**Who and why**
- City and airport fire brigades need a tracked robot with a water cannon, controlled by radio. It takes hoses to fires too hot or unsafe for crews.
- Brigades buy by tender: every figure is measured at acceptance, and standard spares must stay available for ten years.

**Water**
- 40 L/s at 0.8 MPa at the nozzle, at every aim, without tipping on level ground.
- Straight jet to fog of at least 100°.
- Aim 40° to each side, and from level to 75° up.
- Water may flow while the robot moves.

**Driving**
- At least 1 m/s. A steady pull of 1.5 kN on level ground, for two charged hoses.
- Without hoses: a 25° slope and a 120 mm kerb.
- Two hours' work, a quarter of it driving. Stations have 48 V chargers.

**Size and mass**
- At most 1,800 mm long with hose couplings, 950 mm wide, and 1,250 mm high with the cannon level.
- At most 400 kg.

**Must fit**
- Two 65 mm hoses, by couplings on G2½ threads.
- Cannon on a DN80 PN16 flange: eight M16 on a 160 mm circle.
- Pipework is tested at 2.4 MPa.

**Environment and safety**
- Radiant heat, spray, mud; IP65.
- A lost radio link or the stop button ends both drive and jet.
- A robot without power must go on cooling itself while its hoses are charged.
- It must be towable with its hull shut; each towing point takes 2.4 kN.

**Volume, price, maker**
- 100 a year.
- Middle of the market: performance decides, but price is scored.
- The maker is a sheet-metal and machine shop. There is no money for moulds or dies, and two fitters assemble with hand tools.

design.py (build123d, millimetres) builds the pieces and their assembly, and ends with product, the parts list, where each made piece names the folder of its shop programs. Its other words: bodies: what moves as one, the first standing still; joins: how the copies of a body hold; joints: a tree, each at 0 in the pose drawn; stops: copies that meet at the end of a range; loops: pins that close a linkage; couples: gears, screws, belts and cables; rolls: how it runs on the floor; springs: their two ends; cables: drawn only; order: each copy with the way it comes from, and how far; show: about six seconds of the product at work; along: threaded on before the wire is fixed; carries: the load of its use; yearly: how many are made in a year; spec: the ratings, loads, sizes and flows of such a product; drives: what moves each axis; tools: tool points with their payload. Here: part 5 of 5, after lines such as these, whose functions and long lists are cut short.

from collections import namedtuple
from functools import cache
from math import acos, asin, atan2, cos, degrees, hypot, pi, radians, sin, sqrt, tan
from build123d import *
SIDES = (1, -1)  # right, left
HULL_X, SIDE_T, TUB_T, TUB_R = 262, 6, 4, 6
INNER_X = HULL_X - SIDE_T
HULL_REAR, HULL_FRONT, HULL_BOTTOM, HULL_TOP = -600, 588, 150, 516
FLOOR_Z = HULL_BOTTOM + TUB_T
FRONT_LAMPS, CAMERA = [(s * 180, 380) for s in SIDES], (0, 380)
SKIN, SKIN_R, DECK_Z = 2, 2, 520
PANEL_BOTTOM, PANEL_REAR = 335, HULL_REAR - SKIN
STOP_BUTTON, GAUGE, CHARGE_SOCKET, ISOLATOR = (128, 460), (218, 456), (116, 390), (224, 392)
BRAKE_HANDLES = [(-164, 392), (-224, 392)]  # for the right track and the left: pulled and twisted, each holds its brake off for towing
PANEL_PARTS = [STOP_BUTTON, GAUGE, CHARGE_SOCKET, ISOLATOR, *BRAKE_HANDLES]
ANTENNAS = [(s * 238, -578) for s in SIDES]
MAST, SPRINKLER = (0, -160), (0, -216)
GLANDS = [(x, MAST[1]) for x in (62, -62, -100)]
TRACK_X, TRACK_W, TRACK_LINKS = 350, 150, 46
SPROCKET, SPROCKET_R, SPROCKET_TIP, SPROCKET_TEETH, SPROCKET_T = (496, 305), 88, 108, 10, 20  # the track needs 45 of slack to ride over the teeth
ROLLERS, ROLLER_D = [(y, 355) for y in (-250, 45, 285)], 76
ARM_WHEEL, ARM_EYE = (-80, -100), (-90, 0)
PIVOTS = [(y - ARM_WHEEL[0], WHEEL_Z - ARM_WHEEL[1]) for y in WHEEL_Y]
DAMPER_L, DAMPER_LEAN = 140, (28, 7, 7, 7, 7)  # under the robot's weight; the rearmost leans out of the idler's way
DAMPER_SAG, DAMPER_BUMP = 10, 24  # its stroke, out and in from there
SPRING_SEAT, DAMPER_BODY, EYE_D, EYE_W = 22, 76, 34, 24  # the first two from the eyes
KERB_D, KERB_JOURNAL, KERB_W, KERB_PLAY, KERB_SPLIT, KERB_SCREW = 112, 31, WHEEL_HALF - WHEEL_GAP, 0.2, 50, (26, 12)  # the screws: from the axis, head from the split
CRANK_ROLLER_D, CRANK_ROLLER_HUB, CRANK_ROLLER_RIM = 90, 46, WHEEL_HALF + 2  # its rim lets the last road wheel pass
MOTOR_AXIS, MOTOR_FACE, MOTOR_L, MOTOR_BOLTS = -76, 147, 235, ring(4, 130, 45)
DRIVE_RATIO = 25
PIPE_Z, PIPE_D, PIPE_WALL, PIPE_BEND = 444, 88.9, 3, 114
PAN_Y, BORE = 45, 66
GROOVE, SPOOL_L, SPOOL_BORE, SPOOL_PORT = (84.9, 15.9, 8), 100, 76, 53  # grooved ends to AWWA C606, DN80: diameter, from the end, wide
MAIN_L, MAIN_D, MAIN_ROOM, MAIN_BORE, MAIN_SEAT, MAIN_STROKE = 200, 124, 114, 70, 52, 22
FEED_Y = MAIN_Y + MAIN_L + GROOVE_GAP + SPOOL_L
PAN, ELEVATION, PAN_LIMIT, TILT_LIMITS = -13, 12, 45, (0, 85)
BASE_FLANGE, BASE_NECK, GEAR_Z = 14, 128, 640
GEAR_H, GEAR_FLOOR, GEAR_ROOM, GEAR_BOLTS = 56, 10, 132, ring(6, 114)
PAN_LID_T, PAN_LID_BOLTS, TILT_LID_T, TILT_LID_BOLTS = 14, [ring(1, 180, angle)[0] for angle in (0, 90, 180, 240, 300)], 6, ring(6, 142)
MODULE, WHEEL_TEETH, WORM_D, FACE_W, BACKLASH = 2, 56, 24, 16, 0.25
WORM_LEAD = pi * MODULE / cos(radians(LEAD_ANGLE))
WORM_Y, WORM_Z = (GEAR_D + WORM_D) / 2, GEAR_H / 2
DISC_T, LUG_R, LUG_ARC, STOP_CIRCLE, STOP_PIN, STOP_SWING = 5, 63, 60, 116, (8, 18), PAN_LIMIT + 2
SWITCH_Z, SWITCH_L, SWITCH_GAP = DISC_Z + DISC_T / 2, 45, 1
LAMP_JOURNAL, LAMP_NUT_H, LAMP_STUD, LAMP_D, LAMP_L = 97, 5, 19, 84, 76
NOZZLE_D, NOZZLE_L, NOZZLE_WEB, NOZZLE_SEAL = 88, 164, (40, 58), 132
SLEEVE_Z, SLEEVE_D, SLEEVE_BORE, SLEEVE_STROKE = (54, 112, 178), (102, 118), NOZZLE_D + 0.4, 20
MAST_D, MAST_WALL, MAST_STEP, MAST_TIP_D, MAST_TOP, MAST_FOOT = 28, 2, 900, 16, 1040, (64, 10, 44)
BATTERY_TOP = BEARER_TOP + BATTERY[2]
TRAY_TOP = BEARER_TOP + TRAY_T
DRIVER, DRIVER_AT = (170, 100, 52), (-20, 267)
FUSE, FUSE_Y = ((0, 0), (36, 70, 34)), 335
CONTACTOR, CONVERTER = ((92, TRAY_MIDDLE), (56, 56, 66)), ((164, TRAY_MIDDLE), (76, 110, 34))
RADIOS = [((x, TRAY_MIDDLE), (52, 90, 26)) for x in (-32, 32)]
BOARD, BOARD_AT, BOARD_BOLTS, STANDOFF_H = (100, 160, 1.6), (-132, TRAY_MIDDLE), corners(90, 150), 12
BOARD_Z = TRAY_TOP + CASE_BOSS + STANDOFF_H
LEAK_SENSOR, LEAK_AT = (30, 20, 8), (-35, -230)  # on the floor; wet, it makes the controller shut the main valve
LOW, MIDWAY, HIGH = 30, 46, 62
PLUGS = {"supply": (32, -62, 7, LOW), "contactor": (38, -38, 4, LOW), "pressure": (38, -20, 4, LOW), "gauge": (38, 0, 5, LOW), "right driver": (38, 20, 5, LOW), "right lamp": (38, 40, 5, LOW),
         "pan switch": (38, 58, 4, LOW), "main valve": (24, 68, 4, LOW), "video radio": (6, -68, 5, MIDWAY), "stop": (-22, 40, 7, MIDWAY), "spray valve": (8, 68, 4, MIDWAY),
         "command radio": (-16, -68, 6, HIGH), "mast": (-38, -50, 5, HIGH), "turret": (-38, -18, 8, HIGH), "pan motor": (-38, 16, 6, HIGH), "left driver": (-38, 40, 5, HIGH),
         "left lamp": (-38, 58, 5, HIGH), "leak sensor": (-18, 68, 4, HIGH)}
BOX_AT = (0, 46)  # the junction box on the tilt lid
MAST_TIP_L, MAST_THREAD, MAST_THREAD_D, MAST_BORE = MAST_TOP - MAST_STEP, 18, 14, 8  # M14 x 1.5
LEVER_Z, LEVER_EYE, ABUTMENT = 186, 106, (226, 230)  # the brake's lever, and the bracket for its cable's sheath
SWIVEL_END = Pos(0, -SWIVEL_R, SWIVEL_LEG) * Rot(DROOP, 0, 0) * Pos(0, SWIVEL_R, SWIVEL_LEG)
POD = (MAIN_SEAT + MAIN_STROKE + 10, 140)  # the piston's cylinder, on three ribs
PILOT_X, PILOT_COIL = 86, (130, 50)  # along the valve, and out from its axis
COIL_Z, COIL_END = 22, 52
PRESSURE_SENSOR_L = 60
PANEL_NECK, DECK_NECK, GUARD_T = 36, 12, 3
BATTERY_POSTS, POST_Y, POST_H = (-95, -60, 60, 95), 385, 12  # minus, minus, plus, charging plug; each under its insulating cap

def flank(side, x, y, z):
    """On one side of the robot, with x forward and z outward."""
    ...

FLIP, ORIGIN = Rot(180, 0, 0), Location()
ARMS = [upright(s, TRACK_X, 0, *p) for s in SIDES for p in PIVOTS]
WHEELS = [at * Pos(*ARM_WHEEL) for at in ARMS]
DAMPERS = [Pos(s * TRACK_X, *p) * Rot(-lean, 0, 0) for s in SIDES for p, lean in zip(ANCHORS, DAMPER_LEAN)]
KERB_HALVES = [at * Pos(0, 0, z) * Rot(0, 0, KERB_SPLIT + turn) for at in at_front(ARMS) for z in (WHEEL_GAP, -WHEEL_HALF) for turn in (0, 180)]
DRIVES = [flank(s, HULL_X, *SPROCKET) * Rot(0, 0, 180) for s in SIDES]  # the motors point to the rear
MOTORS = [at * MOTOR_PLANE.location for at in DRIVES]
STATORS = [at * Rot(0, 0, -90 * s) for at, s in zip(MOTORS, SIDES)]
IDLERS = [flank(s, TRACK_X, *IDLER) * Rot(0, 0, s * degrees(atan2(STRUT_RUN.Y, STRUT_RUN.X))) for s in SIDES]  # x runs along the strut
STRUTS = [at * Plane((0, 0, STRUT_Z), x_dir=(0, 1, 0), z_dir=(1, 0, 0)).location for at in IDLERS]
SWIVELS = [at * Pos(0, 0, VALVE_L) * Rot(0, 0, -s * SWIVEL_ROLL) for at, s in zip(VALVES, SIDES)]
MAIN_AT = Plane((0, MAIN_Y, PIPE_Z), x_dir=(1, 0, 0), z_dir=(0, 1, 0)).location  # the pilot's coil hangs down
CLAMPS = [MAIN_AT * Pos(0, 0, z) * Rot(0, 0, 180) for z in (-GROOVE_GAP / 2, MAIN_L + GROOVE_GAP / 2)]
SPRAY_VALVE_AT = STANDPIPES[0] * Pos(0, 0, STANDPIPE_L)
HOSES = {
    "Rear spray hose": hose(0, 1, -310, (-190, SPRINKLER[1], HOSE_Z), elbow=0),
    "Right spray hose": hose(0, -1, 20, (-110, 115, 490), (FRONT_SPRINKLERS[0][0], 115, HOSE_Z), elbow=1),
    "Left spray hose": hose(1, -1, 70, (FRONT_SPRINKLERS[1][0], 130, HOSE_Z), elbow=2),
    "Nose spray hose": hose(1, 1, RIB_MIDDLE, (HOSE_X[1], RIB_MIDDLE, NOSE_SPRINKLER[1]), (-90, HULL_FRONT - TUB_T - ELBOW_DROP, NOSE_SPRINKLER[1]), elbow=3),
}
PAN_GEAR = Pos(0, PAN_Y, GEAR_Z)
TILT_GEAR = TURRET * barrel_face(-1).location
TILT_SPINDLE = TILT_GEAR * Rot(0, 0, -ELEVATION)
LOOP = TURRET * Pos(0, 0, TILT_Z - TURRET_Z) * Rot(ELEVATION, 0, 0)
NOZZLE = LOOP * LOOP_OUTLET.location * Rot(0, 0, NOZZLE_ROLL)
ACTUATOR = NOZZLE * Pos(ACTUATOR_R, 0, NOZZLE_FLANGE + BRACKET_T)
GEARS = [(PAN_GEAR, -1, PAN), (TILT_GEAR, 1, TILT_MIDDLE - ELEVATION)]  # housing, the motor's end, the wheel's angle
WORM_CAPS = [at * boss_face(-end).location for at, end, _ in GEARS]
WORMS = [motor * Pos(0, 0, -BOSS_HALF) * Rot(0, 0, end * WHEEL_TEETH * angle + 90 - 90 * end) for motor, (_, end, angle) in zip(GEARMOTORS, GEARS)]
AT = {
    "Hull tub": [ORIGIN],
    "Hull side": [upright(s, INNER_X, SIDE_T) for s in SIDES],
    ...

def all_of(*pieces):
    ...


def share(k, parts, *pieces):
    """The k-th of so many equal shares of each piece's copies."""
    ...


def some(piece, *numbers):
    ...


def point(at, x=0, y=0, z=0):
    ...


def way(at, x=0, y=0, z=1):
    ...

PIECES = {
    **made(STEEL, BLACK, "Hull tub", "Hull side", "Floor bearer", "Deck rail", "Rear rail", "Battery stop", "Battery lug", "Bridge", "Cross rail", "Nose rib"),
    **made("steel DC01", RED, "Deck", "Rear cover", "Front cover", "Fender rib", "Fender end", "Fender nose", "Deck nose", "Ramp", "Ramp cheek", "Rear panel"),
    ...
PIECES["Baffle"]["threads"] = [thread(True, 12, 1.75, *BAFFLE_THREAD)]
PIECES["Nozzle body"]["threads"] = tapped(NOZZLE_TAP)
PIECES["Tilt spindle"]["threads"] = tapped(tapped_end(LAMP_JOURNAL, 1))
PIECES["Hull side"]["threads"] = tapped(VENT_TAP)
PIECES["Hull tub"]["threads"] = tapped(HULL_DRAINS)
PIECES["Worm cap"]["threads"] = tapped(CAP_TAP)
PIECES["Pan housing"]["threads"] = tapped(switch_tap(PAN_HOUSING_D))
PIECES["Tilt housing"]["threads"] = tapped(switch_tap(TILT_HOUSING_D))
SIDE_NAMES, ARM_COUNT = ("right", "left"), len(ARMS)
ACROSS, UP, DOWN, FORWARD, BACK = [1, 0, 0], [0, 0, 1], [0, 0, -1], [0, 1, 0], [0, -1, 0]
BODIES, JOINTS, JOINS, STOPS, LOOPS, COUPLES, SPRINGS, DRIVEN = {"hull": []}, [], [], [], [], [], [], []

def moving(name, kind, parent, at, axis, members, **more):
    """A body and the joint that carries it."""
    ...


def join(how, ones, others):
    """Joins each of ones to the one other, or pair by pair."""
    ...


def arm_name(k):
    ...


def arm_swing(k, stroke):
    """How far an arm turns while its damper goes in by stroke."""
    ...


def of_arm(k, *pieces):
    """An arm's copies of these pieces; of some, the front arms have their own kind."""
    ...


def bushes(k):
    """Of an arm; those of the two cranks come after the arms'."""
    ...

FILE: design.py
# The weight takes up 10 of each damper's 34, and the hull bounces at 5.5 Hz. The front springs also keep 250 N in the tracks; the others stiffen against the recoil.
# With both end arms on their bump stops the track slackens by 37.
for k in range(ARM_COUNT):
    own, swing = lambda *pieces: of_arm(k, *pieces), [arm_swing(k, -DAMPER_SAG), arm_swing(k, DAMPER_BUMP)]
    arm, wheel, damper, rod = [arm_name(k).replace("arm", word) for word in ("arm", "wheel", "damper", "damper rod")]
    moving(arm, "hinge", "hull", point(ARMS[k]), [-1, 0, 0], own("Arm plate", "Arm sleeve", "Arm screw", "Wheel axle", "Wheel bearing inner", "Wheel spacer", "Damper pin", "Damper spacer") + bushes(k), range=swing)
    moving(wheel, "hinge", arm, point(WHEELS[k]), [-1, 0, 0], own("Road wheel", "Wheel bearing outer"))
    moving(damper, "hinge", "hull", point(DAMPERS[k]), ACROSS, own("Damper body"))
    moving(rod, "slide", damper, point(DAMPERS[k], z=-DAMPER_BODY), way(DAMPERS[k]), own("Damper rod"))
    LOOPS.append({"between": [rod, arm], "at": point(ARMS[k], *ARM_EYE), "axis": ACROSS})
    SPRINGS.append({"copy": own("Suspension spring")[0], "from": [rod, point(DAMPERS[k], z=SPRING_SEAT - DAMPER_L)], "to": [damper, point(DAMPERS[k], z=-SPRING_SEAT)]})
    STOPS += [{"joint": arm, "at": end, "between": own("Damper rod", "Damper body")} for end in swing]
    join("weld", own("Arm plate"), own("Arm sleeve"))  # MIG fillets, in a jig that pins both plates by their holes and holds them apart
    join("press", bushes(k), own("Arm sleeve"))  # the room between the bushes is packed with grease
    join("press", own("Wheel bearing outer"), own("Road wheel"))  # into the warmed wheel, with retaining compound, which also keeps the water out of the seats

for k, side in enumerate(SIDE_NAMES):
    own = lambda *pieces: share(k, 2, *pieces)
    drive, rotor, idler = f"{side} track", f"{side} rotor", f"{side} idler"
    moving(drive, "hinge", "hull", point(DRIVES[k], z=TRACK_X - HULL_X), [-1, 0, 0],
           own("Output shaft", "Reducer output", "Drive key", "Shaft bearing inner", "Sprocket hub", "Sprocket", "Sprocket screw") + some("End washer", k + 1) + some("End screw", k + 1))
    moving(rotor, "hinge", "hull", point(MOTORS[k]), FORWARD, own("Motor rotor", "Reducer input"))
    moving(idler, "hinge", "hull", point(IDLERS[k]), [-1, 0, 0], own("Idler", "Idler bearing outer"))
    for n, roller in enumerate(own("Return roller")):
        moving(f"{side} roller {n + 1}", "hinge", "hull", point(flank(SIDES[k], TRACK_X, *ROLLERS[n])), [-1, 0, 0], [roller])
    for n in range(2):
        moving(f"{side} kerb roller {n + 1}", "hinge", arm_name((k + 1) * len(PIVOTS) - 1), point(KERB_HALVES[4 * k + 2 * n], z=KERB_W / 2), ACROSS, share(2 * k + n, 4, "Kerb roller", "Roller screw"))
        moving(f"{side} crank roller {n + 1}", "hinge", "hull", point(AT["Crank roller"][2 * k + n], z=CRANK_ROLLER_RIM), ACROSS, share(2 * k + n, 4, "Crank roller"))
    COUPLES += [{"follows": rotor, "drive": drive, "ratio": DRIVE_RATIO, "between": own("Reducer input", "Reducer output"), "unit": True},
                {"follows": idler, "drive": drive, "between": own("Idler", "Sprocket"), "belt": own("Track")[0]}]
    COUPLES += [{"follows": f"{side} wheel {n + 1}", "drive": drive, "between": [wheel, *own("Sprocket")], "belt": own("Track")[0]} for n, wheel in enumerate(own("Road wheel"))]
    DRIVEN.append({"joint": drive, "by": own("Motor stator", "Motor rotor"), "rated": 107, "peak": 240, "speed": 720, "brake": True})
    join("weld", own("Deck rail", "Battery lug") + ["Hull tub-1"], own("Hull side"))  # MIG; the tub's seam runs all round
    join("weld", all_of("Nose rib"), own("Hull side"))
    join("weld", own("Crank plate"), own("Crank sleeve"))  # as the arms
    join("press", bushes(ARM_COUNT + k), own("Crank sleeve"))
    join("weld", own("Fender nose", "Deck nose", "Ramp cheek"), ["Front cover-1"])  # TIG, ground flush
    join("weld", ["Ramp-1"], own("Ramp cheek"))
    join("glue", own("Reflector"), own("Fender end"))
    join("press", own("Shaft bearing outer", "Shaft seal"), own("Bearing housing"))
    join("press", own("Shaft bearing inner"), own("Output shaft"))
    # Both are transition fits in which a key carries the torque, and the reducer's own bearings keep its hollow shafts in place
    join("press", own("Reducer output", "Reducer input"), own("Output shaft", "Motor rotor"))
    join("press", own("Idler bearing outer"), own("Idler"))  # as in the road wheels

moving("pan", "hinge", "hull", point(PAN_GEAR), UP, [
    *all_of("Pan spindle", "Pan spacer", "Neck O-ring", "Thrust bearing inner", "Turret", "Seal liner", "Turret screw", "Tilt housing", "Tilt lid", "Tilt lid screw", "Lamp seal", "Tilt gearmotor", "Junction box", "Box screw"),
    *share(0, 2, "Worm wheel", "Stop disc", "Disc shim", "Wheel key", "Circlip"), *share(1, 2, "Floor screw", "Stop pin", "Worm bearing outer", "Worm cap", "Cap screw", "Gearmotor screw", "Home switch", "Switch nut"),
    "Swivel bearing inner-1", *some("Swivel bearing outer", 2, 3), "Screw plug-2", "Spindle O-ring-1", "Joint O-ring-2"], range=[-PAN_LIMIT - PAN, PAN_LIMIT - PAN])
moving("tilt", "hinge", "pan", point(LOOP), way(LOOP, 1, 0, 0), [
    *all_of("Tilt spindle", "Tilt spacer", "Loop", "Loop screw", "Searchlight", "Lamp nut", "Nozzle body", "Nozzle screw", "Baffle", "Stream shaper", "Guide strip", "Sleeve O-ring"),
    *all_of("Actuator bracket", "Bracket screw", "Actuator case", "Actuator screw"), *share(1, 2, "Worm wheel", "Stop disc", "Disc shim", "Wheel key", "Circlip", "Joint O-ring"),
    *some("Swivel bearing inner", 2, 3), *some("Spindle O-ring", 2, 3)], range=[limit - ELEVATION for limit in TILT_LIMITS])
moving("pattern", "slide", "tilt", point(NOZZLE, z=SLEEVE_Z[1]), way(NOZZLE), all_of("Pattern sleeve", "Nozzle bumper", "Sleeve yoke", "Yoke screw", "Actuator rod", "Rod screw"), range=[0, SLEEVE_STROKE])
moving("main valve", "slide", "hull", point(MAIN_AT, z=POD[0]), BACK, all_of("Main piston"), range=[0, MAIN_STROKE], holds_by="load")
STOPS += [{"joint": "main valve", "at": end, "between": all_of("Main piston", "Main valve")} for end in (0, MAIN_STROKE)]
for k, (axis, parent, speed) in enumerate((("pan", "hull", 12), ("tilt", "pan", 8))):
    own, motor = lambda *pieces: share(k, 2, *pieces), f"{axis.capitalize()} gearmotor"
    moving(f"{axis} worm", "hinge", parent, point(WORMS[k]), way(GEARS[k][0], 1, 0, 0), own("Worm", "Worm bearing inner") + all_of(f"{motor} shaft"))
    COUPLES.append({"follows": f"{axis} worm", "drive": axis, "ratio": SIDES[k] * WHEEL_TEETH, "between": own("Worm", "Worm wheel")})
    # Both housings are packed with EP grease. The peak is set by each bridge's current limit, 3.3 A and 2.2 A.
    # There is no brake: the worm, with a lead of 4.8 degrees, locks itself
    DRIVEN.append({"joint": axis, "by": all_of(motor, f"{motor} shaft"), "rated": 60, "peak": 95, "speed": speed, "brake": True})
    join("press", own("Worm bearing inner"), own("Worm"))
    join("press", own("Stop pin"), all_of(f"{axis.capitalize()} housing"))
    join("snap", own("Circlip"), all_of(f"{axis.capitalize()} spindle"))
# The actuator's peak is set by its bridge's current limit, 1.3 A.
DRIVEN.append({"joint": "pattern", "by": all_of("Actuator case", "Actuator rod"), "rated": 1000, "peak": 1300, "speed": 4, "brake": True})  # its screw locks itself
join("weld", all_of("Floor bearer", "Rear rail", "Battery stop", "Nose rib"), ["Hull tub-1"])
join("glue", all_of("Leak sensor"), ["Hull tub-1"])
join("weld", all_of("Cross rail"), ["Bridge-1"])  # stitched, so that it stays flat
join("weld", all_of("Fender end") + share(0, 4, "Fender rib"), ["Rear cover-1"])
join("weld", all_of("Fender rib")[2:6], ["Deck-1"])
join("weld", share(3, 4, "Fender rib") + ["Ramp-1"], ["Front cover-1"])  # the ramp's seam is watertight
join("clamp", all_of("Nose seal"), ["Hull tub-1"])
join("glue", all_of("Battery pad"), some("Battery bar", 1, 1, 2, 2))
join("weld", all_of("Standpipe") + all_of("Pipe flange", "Feed pipe"), all_of("Pipe spool") * 2)  # TIG, purged
join("weld", ["Weld elbow-1"], ["Feed pipe-1"])
join("press", all_of("Coupling gasket"), all_of("Pipe spool"))
join("clamp", all_of("Coupling half") * 2, some("Pipe spool", 1, 1, 2, 2) + ["Main valve-1"] * 4)
join("press", all_of(*HOSES) * 2, ["Spray splitter-1"] * len(HOSES) + all_of("Spray elbow"))  # pushed home; a collet holds each end
join("weld", ["Riser flange-1"], ["Weld elbow-1"])
join("weld", all_of("Mast foot", "Mast tip"), ["Mast tube-1"])
join("press", ["Lamp seal-1", "Stream shaper-1"], ["Tilt lid-1", "Nozzle body-1"])
join("press", all_of("Thrust bearing inner") + some("Swivel bearing inner", 2, 3), ["Pan spindle-1"] + ["Tilt spindle-1"] * 2)  # a j5 push fit between shoulders
join("press", all_of("Thrust bearing outer", "Swivel bearing outer"), ["Pan lid-1", "Monitor base-1", "Turret-1", "Turret-1"])
join("press", all_of("Seal liner"), ["Turret-1"])  # with retaining compound, which also seals them
join("press", all_of("Joint O-ring"), ["Inlet Y-1", "Turret-1", "Loop-1", "Loop-1"])
join("snap", all_of("Nozzle bumper", "Grommet"), ["Pattern sleeve-1", "Deck-1"])

PLACE = {name: at for piece in AT for name, at in zip(all_of(piece), AT[piece])}


def put(names, coming_from=UP, travel=60, **more):
    return [{"put": names, "from": coming_from, "travel": travel, **more}]


def slip(names, travel=60, sense=1):
    """Puts copies in along their own axes; those that come the same way go in one step."""
    ways = {}
    for name in names:
        ways.setdefault(tuple(way(PLACE[name], z=sense)), []).append(name)
    return [step for key, alike in ways.items() for step in put(alike, list(key), travel)]


def built(name, steps, coming_from=None, travel=None, path=None):
    """Builds a group aside, and puts it in."""
    return [{"group": name, "steps": steps}, {"put": [f"@{name}"], **({"path": path} if path else {"from": coming_from, "travel": travel})}]


def first(*names):
    return [{"put": list(names)}]


def bearing(kind, n):
    return [f"{kind} bearing inner-{n}", f"{kind} bearing outer-{n}"]


def arm_steps(k, outward):
    own = lambda *pieces: of_arm(k, *pieces)
    plates, screws = own("Arm plate"), own("Arm screw")
    wheel = first(*own("Road wheel")) + slip(bearing("Wheel", 2 * k + 1), 30) + slip(own("Wheel axle"), 110, -1) + slip(bearing("Wheel", 2 * k + 2), 30, -1) + slip(own("Wheel spacer"), 12)
    damper = first(*own("Damper body", "Damper rod", "Suspension spring")) + slip(own("Damper pin"), 70, -1) + slip(own("Damper spacer"), 45)
    arm = (first(*own("Arm sleeve")) + slip(plates[:1], 20) + slip(plates[1:], 20, -1) + slip(bushes(k), 25) + built(f"wheel {k + 1}", wheel, DOWN, 90) + slip(screws[::2], 25)
           + built(f"damper {k + 1}", damper, BACK, 45) + slip(screws[1::2], 25))
    return built(arm_name(k), arm, outward, 170)


def kerb_steps(k):
    """The first halves are laid on from the front and turned round to the back."""
    halves, screws = share(k, 2, "Kerb roller"), share(k, 2, "Roller screw")
    front = way(PLACE[halves[1]], 0, 1, 0)
    return (put(halves[::2], front, 20, turn={"at": point(PLACE[halves[0]]), "axis": ACROSS, "angle": 180}) + put(halves[1::2], front, 20) + slip(screws[1::2], 45)
            + [{"put": screws[::2], "path": [way(PLACE[screws[0]], z=70), [0, 0, 280]]}])

def side_steps(k):
    own, s, side = lambda *pieces: share(k, 2, *pieces), SIDES[k], SIDE_NAMES[k]
    outward, keys = [s, 0, 0], own("Drive key")
    gearbox = first(*own("Reducer case", "Reducer output", "Reducer input")) + slip(own("Motor stator", "Motor rotor"), 50) + slip(own("Motor screw"), 25)
    # The outboard bearing is pressed on the shaft by its inner ring, and with it into the housing by a sleeve on its outer ring; the inboard one by both rings at once
    shaft = first(*own("Output shaft")) + slip(bearing("Shaft", 2 * k + 2), 80)
    output = (first(*own("Bearing housing")) + slip(own("Shaft seal"), 75, -1) + built(f"{side} shaft", shaft, [-s, 0, 0], 125)
              + slip(bearing("Shaft", 2 * k + 1), 85, -1) + slip(keys[:1], 10))
    sprocket = put(own("Sprocket"), outward, 90, turn={"at": point(DRIVES[k]), "axis": ACROSS, "angle": -10}) + slip(own("Sprocket screw"), 35)  # a gap between its teeth passes the front arm
    idler = first(*own("Idler")) + slip(bearing("Idler", 2 * k + 1), 25, -1) + slip(own("Idler spacer"), 50) + slip(bearing("Idler", 2 * k + 2), 25) + slip(own("Idler washer"), 10)
    plates, nuts = own("Crank plate"), own("Tension nut")
    strut = first(*own("Tension block")) + slip(own("Tension screw"), 20, -1) + slip(nuts[:1], 80, -1)
    crank = (first(*own("Crank sleeve")) + slip(plates[:1], 40) + slip(plates[1:], 40, -1) + slip(own("Crank roller"), 25) + slip(bushes(ARM_COUNT + k), 25) + built(f"{side} idler", idler, UP, 110) + slip(own("Idler axle"), 85)
             + slip(some("End washer", k + 3), 10) + slip(some("End screw", k + 3), 25) + built(f"{side} strut", strut, way(STRUTS[k]), 70) + slip(nuts[1:], 35))
    return (slip(own("Pivot pin", "Anchor pin"), 20) + slip(own("Inner pin washer"), 100) + slip(own("Inner pin screw"), 100)
            + built(f"{side} output", output, outward, 80) + built(f"{side} gearbox", gearbox, path=[[-s * 70, 0, 0], [0, 0, 320]]) + slip(own("Housing screw"), 35)
            + slip(keys[1:], 10) + slip(own("Sprocket hub"), 55) + slip(some("End washer", k + 1), 10) + slip(some("End screw", k + 1), 25)
            + [step for n in range(len(PIVOTS)) for step in arm_steps(k * len(PIVOTS) + n, outward)] + built(f"{side} crank", crank, outward, 170) + sprocket
            + kerb_steps(k)
            + slip(own("Anchor spacer", "Return roller"), 140) + put(own("Outer plate"), outward, 20) + slip(own("Outer pin washer"), 10) + slip(own("Outer pin screw"), 25)
            # An endless belt: with the hull on stands and the crank swung forward, it is hung on the sprocket and worked on over the idler; then the strut's nuts are set
            + [{"put": own("Track"), "in_place": "wound"}])


def worm_steps(k, motor):
    own = lambda *pieces: share(k, 2, *pieces)
    return (put(own("Worm"), way(WORM_CAPS[k]), 145, lead=WORM_LEAD, at=point(WORMS[k])) + slip(bearing("Worm", 2 * k + 1), 20) + slip(bearing("Worm", 2 * k + 2), 20, -1)
            + slip(own("Worm cap"), 10) + slip(own("Cap screw") + some("Screw plug", k + 1), 15) + slip(all_of(motor, f"{motor} shaft"), 20) + slip(own("Gearmotor screw"), 20)
            + slip(own("Home switch"), 50) + slip(own("Switch nut"), 35))


def coupling_steps(k):
    upper, lower = share(k, 2, "Coupling half")
    round_the_pipe = [[0, 0, -75], [0, FEED_Y - point(CLAMPS[k])[1], 0], [140, 0, 0], [0, 0, 260]]
    return put([upper], UP, 65) + [{"put": [lower], "path": round_the_pipe}] + slip(share(k, 2, "Coupling screw"), 45) + [{"put": share(k, 2, "Coupling nut"), "path": round_the_pipe}]


RIGHT, LEFT, AIM = way(LOOP, 1, 0, 0), way(LOOP, -1, 0, 0), way(NOZZLE)
# The monitor is built up on the robot: its base is screwed down while a straight key still reaches the screws. The whole waterway is then tested under pressure.
MONITOR = (
    built("base", first("Monitor base-1") + slip(all_of("Base O-ring"), 12, -1) + slip(bearing("Swivel", 1), 15), UP, 45) + slip(all_of("Base washer"), 45) + slip(all_of("Base screw"), 55)
    + built("pan housing", first("Pan housing-1") + slip(share(0, 2, "Stop pin"), 60), UP, 10) + slip(share(0, 2, "Floor screw"), 60)
    + built("turret", first("Turret-1") + slip(all_of("Seal liner"), 30) + slip(["Joint O-ring-2"], 10, -1) + slip(all_of("Pan spindle"), 15, -1) + slip(all_of("Turret screw"), 20)
            + slip(all_of("Neck O-ring"), 115, -1) + slip(all_of("Pan lid"), 115, -1) + slip(bearing("Thrust", 1), 105, -1) + slip(["Wheel key-1"], 10) + slip(["Worm wheel-1"], 95, -1)
            + slip(["Stop disc-1"], 60, -1) + slip(["Disc shim-1"], 60, -1) + slip(["Circlip-1"], 60, -1) + slip(all_of("Pan spacer"), 55, -1) + slip(["Spindle O-ring-1"], 15, -1), UP, 100)
    + slip(all_of("Pan lid screw"), 25) + worm_steps(0, "Pan gearmotor")
    + built("loop", first("Loop-1") + put(["Joint O-ring-3"], LEFT, 10) + put(["Tilt spindle-1"], LEFT, 15) + slip(all_of("Loop screw"), 15) + put(bearing("Swivel", 2), LEFT, 220)
            + put(some("Spindle O-ring", 2, 3), LEFT, 210), RIGHT, 230)
    + put(bearing("Swivel", 3), LEFT, 115) + put(["Tilt spacer-1"], LEFT, 105) + put(["Disc shim-2"], LEFT, 90) + slip(["Wheel key-2"], 10)
    + built("tilt housing", first("Tilt housing-1") + slip(share(1, 2, "Stop pin"), 60), LEFT, 110) + slip(share(1, 2, "Floor screw"), 60)
    + put(["Stop disc-2"], LEFT, 90) + put(["Worm wheel-2"], LEFT, 85) + put(["Circlip-2"], LEFT, 55)
    + built("tilt lid", first("Tilt lid-1") + slip(all_of("Lamp seal"), 10), LEFT, 55) + slip(all_of("Tilt lid screw"), 15) + worm_steps(1, "Tilt gearmotor")
    + slip(all_of("Junction box"), 30) + slip(all_of("Box screw"), 12) + built("searchlight", first("Searchlight-1") + slip(all_of("Lamp nut"), 25, -1), LEFT, 20) + put(["Joint O-ring-4"], AIM, 10)
    + built("nozzle", first("Nozzle body-1") + slip(all_of("Baffle"), 115) + slip(all_of("Stream shaper"), 40, -1) + slip(all_of("Sleeve O-ring"), 35), AIM, 15) + slip(all_of("Nozzle screw"), 25)
    + built("actuator", first("Actuator bracket-1") + slip(all_of("Actuator case", "Actuator rod"), 10) + slip(all_of("Actuator screw"), 15), AIM, 160) + slip(all_of("Bracket screw"), 25)
    + [{"put": all_of("Guide strip"), "in_place": "wound"}]
    + built("sleeve", first("Pattern sleeve-1") + slip(all_of("Sleeve yoke"), 65, -1) + slip(all_of("Yoke screw"), 15) + slip(all_of("Nozzle bumper"), 40), AIM, 120) + slip(all_of("Rod screw"), 20))
# The pins' collars, the pedestal, the mast's foot, the rear panel and the housings' flanges and lids are bedded on liquid gasket.
ORDER = (
    first("Hull tub-1") + put(all_of("Nose rib"), BACK, 30) + put(["Hull side-1"], ACROSS) + put(["Hull side-2"], [-1, 0, 0]) + put(all_of("Floor bearer", "Battery stop"), UP, 400)
    + put(all_of("Battery lug"), UP, 120) + put(all_of("Deck rail", "Rear rail"), UP, 20) + slip(all_of("Vent", "Drain valve"), 20)
    + slip(all_of("Tow eye", "Work lamp", "Camera"), 25) + [{"put": [name], "path": [way(PLACE[name], z=-60), [-point(PLACE[name])[0] / 4, 0, 0], [0, 0, 260]]} for name in all_of("Tow eye washer")]
    + slip(all_of("Tow eye nut") + all_of("Panel nut")[len(PANEL_PARTS):], 45, -1) + slip(["Spray elbow-4"], 30, -1) + slip(["Sprinkler-4"], 15)
    + side_steps(0) + side_steps(1)
    + [{"put": [f"Motor driver-{k + 1}"], "path": [[-s * 20, 0, 0], [0, 0, 320]]} for k, s in enumerate(SIDES)] + slip(all_of("Driver screw"), 15)
    + built("electrics", first("Tray-1") + slip(all_of("Contactor", "Converter", "Command radio", "Video radio"), 30) + slip(all_of("Unit screw"), 12), UP, 370) + slip(all_of("Tray screw"), 15)
    + built("board box", first("Board box-1") + slip(all_of("Standoff"), 100) + slip(all_of("Controller board"), 90) + slip(all_of("Board screw"), 90)
            + slip(all_of("Box lid"), 10) + slip(all_of("Box lid screw"), 20), UP, 370) + slip(all_of("Ear screw"), 12) + slip(all_of("Leak sensor"), 370)
    + built("rear panel", first("Rear panel-1") + slip(all_of("Stop guard"), 10) + slip(all_of("Stop button", "Battery gauge", "Charge socket", "Isolator", "Brake handle"), 40)
            + slip(all_of("Panel nut")[:len(PANEL_PARTS)], 40, -1), BACK, 130)
    + slip(all_of("Panel screw"), 12)
    + built("inlet spool", first("Pipe spool-1") + put(["Pipe flange-1"], BACK, 10) + slip(["Standpipe-1"], 10), path=[[0, 50, 0], [0, 0, 160]])
    + built("inlet", first("Inlet Y-1") + slip(["Joint O-ring-1"], 10, -1) + slip(share(0, 3, "Valve washer"), 25) + slip(all_of("Drain cock", "Check valve"), 20)
            + slip(share(1, 3, "Valve washer"), 25) + slip(all_of("Swivel elbow"), 20)
            + [step for k in range(2) for step in built(f"hose coupling {k + 1}", first(*share(k, 2, "Inlet coupling")) + slip(some("Valve washer", k + 5), 25), way(AT["Inlet coupling"][k]), 20)], BACK, 20)
    + [{"put": [name], "path": [[0, 135, 0], [0, 0, 200]]} for name in all_of("Pipe screw")] + slip(all_of("Spray valve"), 15) + slip(all_of("Spray splitter"), 15)
    + put(["Coupling gasket-1"], FORWARD, 20) + put(all_of("Main valve", "Main piston"), FORWARD, 20) + coupling_steps(0) + put(["Coupling gasket-2"], FORWARD, 20)
    + built("pipe", first("Feed pipe-1") + put(["Pipe spool-2"], BACK, 10) + put(["Weld elbow-1"], FORWARD, 10) + slip(["Riser flange-1", "Standpipe-2"], 10), path=[[0, 25, 0], [0, 0, 160]])
    + coupling_steps(1) + slip(all_of("Pressure sensor"), 15)
    + built("bridge", first("Bridge-1") + put(all_of("Cross rail"), UP, 20), UP, 160) + put(all_of("Bridge shim"), UP, 90) + slip(all_of("Bridge screw"), 20)
    + put(["Nose seal-1"], UP, 100) + put(["Deck gasket-1"], UP, 80) + slip(all_of("Cover spacer"), 10)
    + built("deck", first("Deck-1") + put(all_of("Fender rib")[2:6], DOWN, 90) + slip(all_of("Gland"), 15) + slip(all_of("Deck nut")[2:], 12, -1) + slip(all_of("Grommet"), 10)
            + slip(all_of("Spray elbow")[:3], 10, -1) + slip(all_of("Sprinkler riser"), 15) + slip(all_of("Sprinkler")[:3], 15), UP, 170)
    + slip(all_of("Deck screw"), 15) + [{"put": all_of(name), "in_place": "threaded"} for name in HOSES] + slip(all_of("Pedestal"), 70) + slip(all_of("Pedestal screw"), 25) + MONITOR
    + built("mast", first("Mast foot-1") + slip(all_of("Mast tube"), 35) + slip(all_of("Mast tip"), 15), UP, 20) + slip(all_of("Mast screw"), 25) + slip(all_of("Sensor head"), 20)
    # Battery and covers go in last, as they are changed in service
    + built("battery", first("Battery-1") + slip(all_of("Fuse block"), 10) + slip(all_of("Fuse screw"), 12), path=[[0, 0, 80], [0, 100, 0], [0, 0, 290]])
    + [step for k in range(2) for step in built(f"battery bar {k + 1}", first(*share(k, 2, "Battery bar")) + put(share(k, 2, "Battery pad"), DOWN, 10), UP, 110)] + slip(all_of("Bar screw"), 20)
    + built("rear cover", first("Rear cover-1") + put(all_of("Fender end"), BACK, 10) + put(share(0, 4, "Fender rib"), DOWN, 90) + slip(all_of("Reflector", "Antenna"), 15) + slip(all_of("Deck nut")[:2], 12, -1), UP, 100)
    + built("front cover", first("Front cover-1") + put(all_of("Fender nose"), FORWARD, 20) + put(share(3, 4, "Fender rib"), DOWN, 90) + put(all_of("Ramp cheek"), UP, 100) + put(all_of("Deck nose"), FORWARD, 10)
            + put(all_of("Ramp"), UP, 100), UP, 100)
    + [step for s in SIDES for step in slip([name for name in all_of("Cover screw") if s * point(PLACE[name])[1] > 0], 15)])


def run(d, *corners_passed, body="hull", at=ORIGIN):
    """The points of a cable that runs straight from corner to corner, with bends of 3.4 diameters."""
    line = [(at * Pos(*p)).position for p in corners_passed]
    ways = [(b - a).normalized() for a, b in zip(line, line[1:])]
    points = [(line[0], ways[0])]
    for p, a, b in zip(line[1:], ways, ways[1:]):
        back = 3.4 * d * tan(radians(a.get_angle(b)) / 2)
        points += [(p - a * back, a), (p + b * back, b)]
    return [[body, [round(v, 2) for v in p], [round(v, 4) for v in w]] for p, w in points + [(line[-1], ways[-1])]]


def cable(d, *corners_passed, finish="black rubber", **where):
    return {"d": d, "finish": finish, "through": run(d, *corners_passed, **where)}


def plug(name, aside, rise=None):
    """A lead from its socket on the board, out through the box's frame as far as x = aside, and from there up to rise."""
    u, v, _, high = PLUGS[name]
    x, y, z = BOARD_AT[0] + u, BOARD_AT[1] + v, BOARD_Z + high
    return [(x, y, BOARD_Z + BOARD[2]), (x, y, z), (aside, y, z), *[(aside, y, rise)] * bool(rise)]


def lead(name, aside, rise, *corners_passed, finish="grey rubber"):
    return cable(PLUGS[name][2], *plug(name, aside, rise), *corners_passed, finish=finish)


def terminal(unit, u, v, rise):
    """The corner above a terminal on top of a unit, and the terminal."""
    (x, y), size = unit
    return [(x + u, y + v, rise), (x + u, y + v, TRAY_TOP + size[2])]


def post(k, rise, aside=0):
    x = BATTERY_POSTS[k] + aside
    return [(x, POST_Y, BATTERY_TOP + POST_H), (x, POST_Y, rise)]


def fuse(side):
    """A terminal of the fuse, and the corner above it."""
    return [(side * 22, FUSE_Y, BATTERY_TOP + FUSE[1][2] + rise) for rise in (0, 33)]


def driver(s, y, z, lead=50):
    x = INNER_X - DRIVER[2]
    return [(s * (x - lead), y, z), (s * x, y, z)]


def control(spot, aside=0, lead=70, guard=0):
    y = PANEL_REAR - guard + PANEL_NECK
    return [(spot[0] + aside, y + lead, spot[1]), (spot[0] + aside, y, spot[1])]


def release(k, *corners_passed):
    """A brake's Bowden cable from its handle to the bracket on the motor, and the wire from there to the lever."""
    handle, at = control(BRAKE_HANDLES[k], lead=50)[::-1], STATORS[k]
    return [cable(5, *handle, *corners_passed, point(at, LEVER_EYE, 0, ABUTMENT[1] + 70), point(at, LEVER_EYE, 0, ABUTMENT[1])),
            cable(2, (LEVER_EYE, 0, ABUTMENT[1]), (LEVER_EYE, 0, LEVER_Z), finish="stainless steel", at=at)]


def front(spot):
    return [(-spot[0], HULL_FRONT - 70, spot[1]), (-spot[0], HULL_FRONT - 16, spot[1])]


BOX_Z, LAMP_AXIS = GEAR_H + TILT_LID_T + 11, LAMP_JOURNAL + LAMP_NUT_H + LAMP_D / 2 + 4
MOTOR_LEAD_X, MOTOR_Y = HULL_X + MOTOR_AXIS - 16, SPROCKET[0] - MOTOR_FACE  # the lead passes beside the brake's lever
PLUS, SIGNAL, POWER = "red rubber", "grey rubber", "black rubber"

# Supply rails
#   48 V, 125 A: battery - fuse - isolator - contactor - both motor drivers, in 16 mm2; the returns go straight to the battery.
#   58 V, 20 A: charging socket - the battery's protection board, two cores of 4 mm2.
#   24 V, 15 A: converter, fed from the contactor's live terminal - controller board. 5 V and 3.3 V are made on the board, and every lead that takes 24 V from it has a fuse there.
#   24 V, 7 A: board - one contact of the stop button - the three bridges of the monitor, which have no other supply.
#   24 V, 2 A: board - the command radio's relay - the stop button's other contact - the contactor's coil and the main valve's pilot, which have no other supply.
# Loads and inputs
#   Track motors, 80 A peak: three cores of 10 mm2 from their drivers. Their brakes and encoders: one eight-core lead each, to the driver. A Bowden cable to each brake's lever.
#   Drivers: CAN from the board. Contactor coil: Q1; without it the drivers are dead and the brakes close. Main valve: Q5, by pulse width; without it the jet is shut off.
#   Stop button: four cores. Pressed, it takes the power from all five drives and shuts the main valve, whatever the controller does.
#   Command radio's relay: two more cores in the radio's lead. Without the link it stops both track drives and shuts the main valve, even if the controller hangs.
#   Pan gearmotor and encoder: bridge U4, six cores. Pan home switch: three cores.
#   Tilt gearmotor and encoder (bridge U5), pattern actuator (bridge U6), tilt home switch, searchlight (Q2): twelve cores to the junction box, and a lead from there to each.
#   Each encoder has its own fused 5 V behind a diode, and its lines reach the controller through 10k and a clamp, so that they bear a short to 24 V.
#   Work lamps: Q3. Spray valve: Q4 holds it shut, so a dead robot still cools itself. Pressure sensor: two cores, limited to 40 mA. Leak sensor: three cores. Slope sensor: on the board.
#   Battery gauge and command radio: 24 V and CAN, which stays inside the hull and has a TVS array at each socket. Mast head: 24 V and an RS-485 line of its own; its video signal crosses the board to the video radio.
#   Camera: one lead for power and signal, to the video radio. One coaxial lead from each radio to its antenna, with a plug under the rear cover.
CABLES = [
    cable(9, *post(2, fuse(1)[1][2]), *fuse(1)[::-1], finish=PLUS),
    cable(9, *fuse(-1), (180, 150, 483), (180, -300, 483), (218.5, -450, 392), control(ISOLATOR, -5.5)[1], finish=PLUS),
    cable(9, *control(ISOLATOR, 5.5, 196)[::-1], *terminal(CONTACTOR, 16, 0, 392), finish=PLUS),
    cable(9, *terminal(CONTACTOR, -4, 16, 292)[::-1], *driver(1, -85, 292, 60), finish=PLUS),
    cable(9, *terminal(CONTACTOR, -16, 0, 292)[::-1], *driver(-1, -85, 292, 60), finish=PLUS),
    cable(9, *post(0, 462), (-95, 120, 462), (-95, 120, 300), *driver(-1, 35, 300, 84)),
    cable(9, *post(1, 462, -5), (-65, 120, 462), (-65, 120, 300), *driver(1, 35, 300, 84)),
    cable(8, *post(3, 462), (95, -110, 468), (124, -200, 474), (124, -380, 474), *control(CHARGE_SOCKET, lead=46)),
    cable(5, *terminal(CONTACTOR, 16, -14, 262)[::-1], *terminal(CONVERTER, -14, -40, 262), finish=PLUS),
    cable(5, *post(1, 448, 5), (-55, 146, 448), (-55, 146, 340), (178, -200, 340), *terminal(CONVERTER, 14, 40, 340)),
    lead("supply", 40, None, (110, -445, 232), *terminal(CONVERTER, 14, -40, 232), finish=POWER),
    lead("contactor", 52, 258, *terminal(CONTACTOR, -14, -14, 258)),
    lead("stop", 0, 366, (140, -440, 366), (150, -455, STOP_BUTTON[1] - 20), *control(STOP_BUTTON, lead=50, guard=GUARD_T)),
    lead("pressure", 36, 312, (168, FEED_Y - SPOOL_L + SPOOL_PORT, 312), (168, FEED_Y - SPOOL_L + SPOOL_PORT, PIPE_Z), point(AT["Pressure sensor"][0], z=PRESSURE_SENSOR_L)),
    lead("main valve", 36, 336, point(MAIN_AT, PILOT_X, PIPE_Z - 336, PILOT_COIL[0]), point(MAIN_AT, PILOT_X, PILOT_COIL[1], PILOT_COIL[0]), finish=POWER),
    lead("spray valve", -14, 352, (-14, -480, 352), point(SPRAY_VALVE_AT, PIPE_Z - 352, 0, COIL_Z), point(SPRAY_VALVE_AT, COIL_END, 0, COIL_Z), finish=POWER),
    lead("leak sensor", LEAK_AT[0], None, (*LEAK_AT, BOARD_Z + HIGH), (*LEAK_AT, FLOOR_Z + LEAK_SENSOR[2])),
    lead("gauge", 50, 296, (195, -440, 320), (195, -460, GAUGE[1]), *control(GAUGE, lead=50)),
    *release(0, (-206, -440, 380), (-206, -110, 380), (150, 0, 384)),
    *release(1, (-218, -440, 404), (-218, -100, 410)),
    *[cable(12, *driver(s, -10, 255, 54)[::-1], (s * 150, -10, 368), (s * MOTOR_LEAD_X, 110, 368), (s * MOTOR_LEAD_X, MOTOR_Y - 151, 368)) for s in SIDES],
    *[cable(6, (s * 172, MOTOR_Y - MOTOR_L, 310), *driver(s, 55, 310, 32), finish=SIGNAL) for s in SIDES],
    lead("right driver", 52, 270, (110, -200, 268), *driver(1, -60, 268)),
    lead("left driver", -2, None, (-2, -200, BOARD_Z + HIGH), *driver(-1, -60, 268)),
    lead("right lamp", 22, 352, (222, -150, 360), (222, -60, 392), (222, 440, 392), *front(FRONT_LAMPS[1]), finish=POWER),
    lead("left lamp", -24, None, (-24, -275, 272), (-130, -240, 272), (-222, -150, 360), (-222, -60, 392), (-222, 440, 392), *front(FRONT_LAMPS[0]), finish=POWER),
    cable(5, *terminal(RADIOS[1], 22, 11, 326)[::-1], (140, -300, 326), (140, -240, 400), (210, -40, 400), (210, 490, 400), (0, 490, 400), *front(CAMERA), finish=SIGNAL),
    lead("command radio", RADIOS[0][0][0] + 8, None, *terminal(RADIOS[0], 8, -10, BOARD_Z + HIGH)),
    lead("video radio", RADIOS[1][0][0] - 16, None, *terminal(RADIOS[1], -16, -10, BOARD_Z + MIDWAY)),
    *[cable(4, (*spot, DECK_Z - DECK_NECK), (*spot, 486), (s * 100, -505, 486), (s * 100, -505, 280), *terminal(radio, u, -29, 280)) for s, spot, radio, u in zip(SIDES, ANTENNAS, RADIOS[::-1], (-4, -16))],
    lead("mast", -32, 340, (78, -205, 376), (78, -205, 497), (*MAST, 497), (*MAST, MAST_TOP + MAST_THREAD + 4)),
    lead("pan switch", 46, 284, (*GLANDS[0], 284), (*GLANDS[0], 590), (0, -100, GEAR_Z + SWITCH_Z), point(AT["Home switch"][0]), finish="stainless steel"),
    lead("pan motor", -29, 300, (*GLANDS[2], 300), (*GLANDS[2], 572), (-152, -30, 572), (-152, PAN_Y + WORM_Y, 572), (-152, PAN_Y + WORM_Y, GEAR_Z + WORM_Z - 25.5), finish=POWER),
    # The turret's lead and the actuator's hang in loops that are long enough for the whole pan and tilt
    {"d": 8, "finish": "black rubber", "through": run(8, *plug("turret", -22, 318), (*GLANDS[1], 318), (*GLANDS[1], 580)) + [["hull", [-150, -150, 670], [-0.8, 0.6, 0]]]
     + run(8, (-10, 130, BOX_Z), (-10, BOX_AT[1] + 18, BOX_Z), body="pan", at=TILT_GEAR)},
    cable(6, (12, BOX_AT[1] + 18, BOX_Z), (12, 112, BOX_Z), (150, 112, BOX_Z), (150, WORM_Y, BOX_Z + 4), (150, WORM_Y, WORM_Z + 25.5), body="pan", at=TILT_GEAR),
    cable(4, (-24, 34, BOX_Z), (-55, 34, BOX_Z), (-55, -130, BOX_Z), (0, -130, SWITCH_Z), (0, -LUG_R - SWITCH_GAP - SWITCH_L, SWITCH_Z), body="pan", at=TILT_GEAR),
    {"d": 4, "finish": "black rubber", "through": run(4, (-12, BOX_AT[1], BOX_Z + 11), (-12, BOX_AT[1], BOX_Z + 16), body="pan", at=TILT_GEAR)
     + run(4, (-85, 0, LAMP_AXIS), (-16 - LAMP_L / 2, 0, LAMP_AXIS), body="tilt", at=TILT_SPINDLE)},
    {"d": 4, "finish": "black rubber", "through": run(4, (24, 34, BOX_Z), (92, 34, BOX_Z), (92, -20, BOX_Z), (55, -100, BOX_Z), body="pan", at=TILT_GEAR)
     + run(4, (55, 0, 30), (21, 0, 30), body="tilt", at=ACTUATOR)},
]
# N, of 40 L/s at 0.8 MPa. The main valve's limiting pilot, a spring and a diaphragm, lets no more through, whatever the pump gives.
RECOIL = 1600

product = {
    "name": "Tracked firefighting monitor robot",
    "yearly": 100,
    "pieces": PIECES,
    "bodies": BODIES,
    "joins": JOINS,
    "joints": JOINTS,
    "stops": STOPS,
    "loops": LOOPS,
    "couples": COUPLES,
    "springs": SPRINGS,
    "drives": DRIVEN,
    "tools": [{"on": "Nozzle body-1", "at": point(NOZZLE, z=SLEEVE_Z[2]), "payload_kg": 2}],  # the water in loop and nozzle
    "rolls": {"along": FORWARD, "wheels": [[f"{side} track", f"Sprocket-{k + 1}"] for k, side in enumerate(SIDE_NAMES)]},
    "cables": CABLES,
    "order": ORDER,
    "show": [{"move": {"roll": 500}, "seconds": 2}, {"light": True, "move": {"pan": 45, "tilt": 45}, "seconds": 1.5}, {"move": {"pattern": SLEEVE_STROKE}, "seconds": 0.7},
             {"move": {"pan": -25, "tilt": 20}, "seconds": 1.5}, {"move": {"pan": 0, "tilt": 0, "pattern": 0}, "seconds": 1}],
    "carries": [{"on": ["Nozzle body-1"], "newtons": RECOIL, "way": way(NOZZLE, z=-1)}],
    "spec": {
        "size": [None, 850, 1130], "grams": 330000,
        "volts": 48, "watts": 3300, "ip": 65, "run_hours": 2,
        "mates": [["Inlet Y-1", "G2 1/2"], ["Riser flange-1", "PCD 160"]],
        "loads": [{"on": "Nozzle body-1", "newtons": RECOIL, "way": way(NOZZLE, z=-1), "at": point(NOZZLE, z=NOZZLE_L)}, {"on": "Tow eye-1", "newtons": 2400, "way": BACK},
                  {"on": "Tow eye-3", "newtons": 2400, "way": FORWARD}, {"in": "Feed pipe-1", "bar": 24}],  # the pipework's test pressure
        "flows": [{"of": "water", "bar": 8, "in": point(at * SWIVEL_END, z=30), "out": point(NOZZLE, 22, 0, 110), "bore": 18, "open": {"main valve": 0}, "shut": {"main valve": MAIN_STROKE}} for at in SWIVELS]},
}
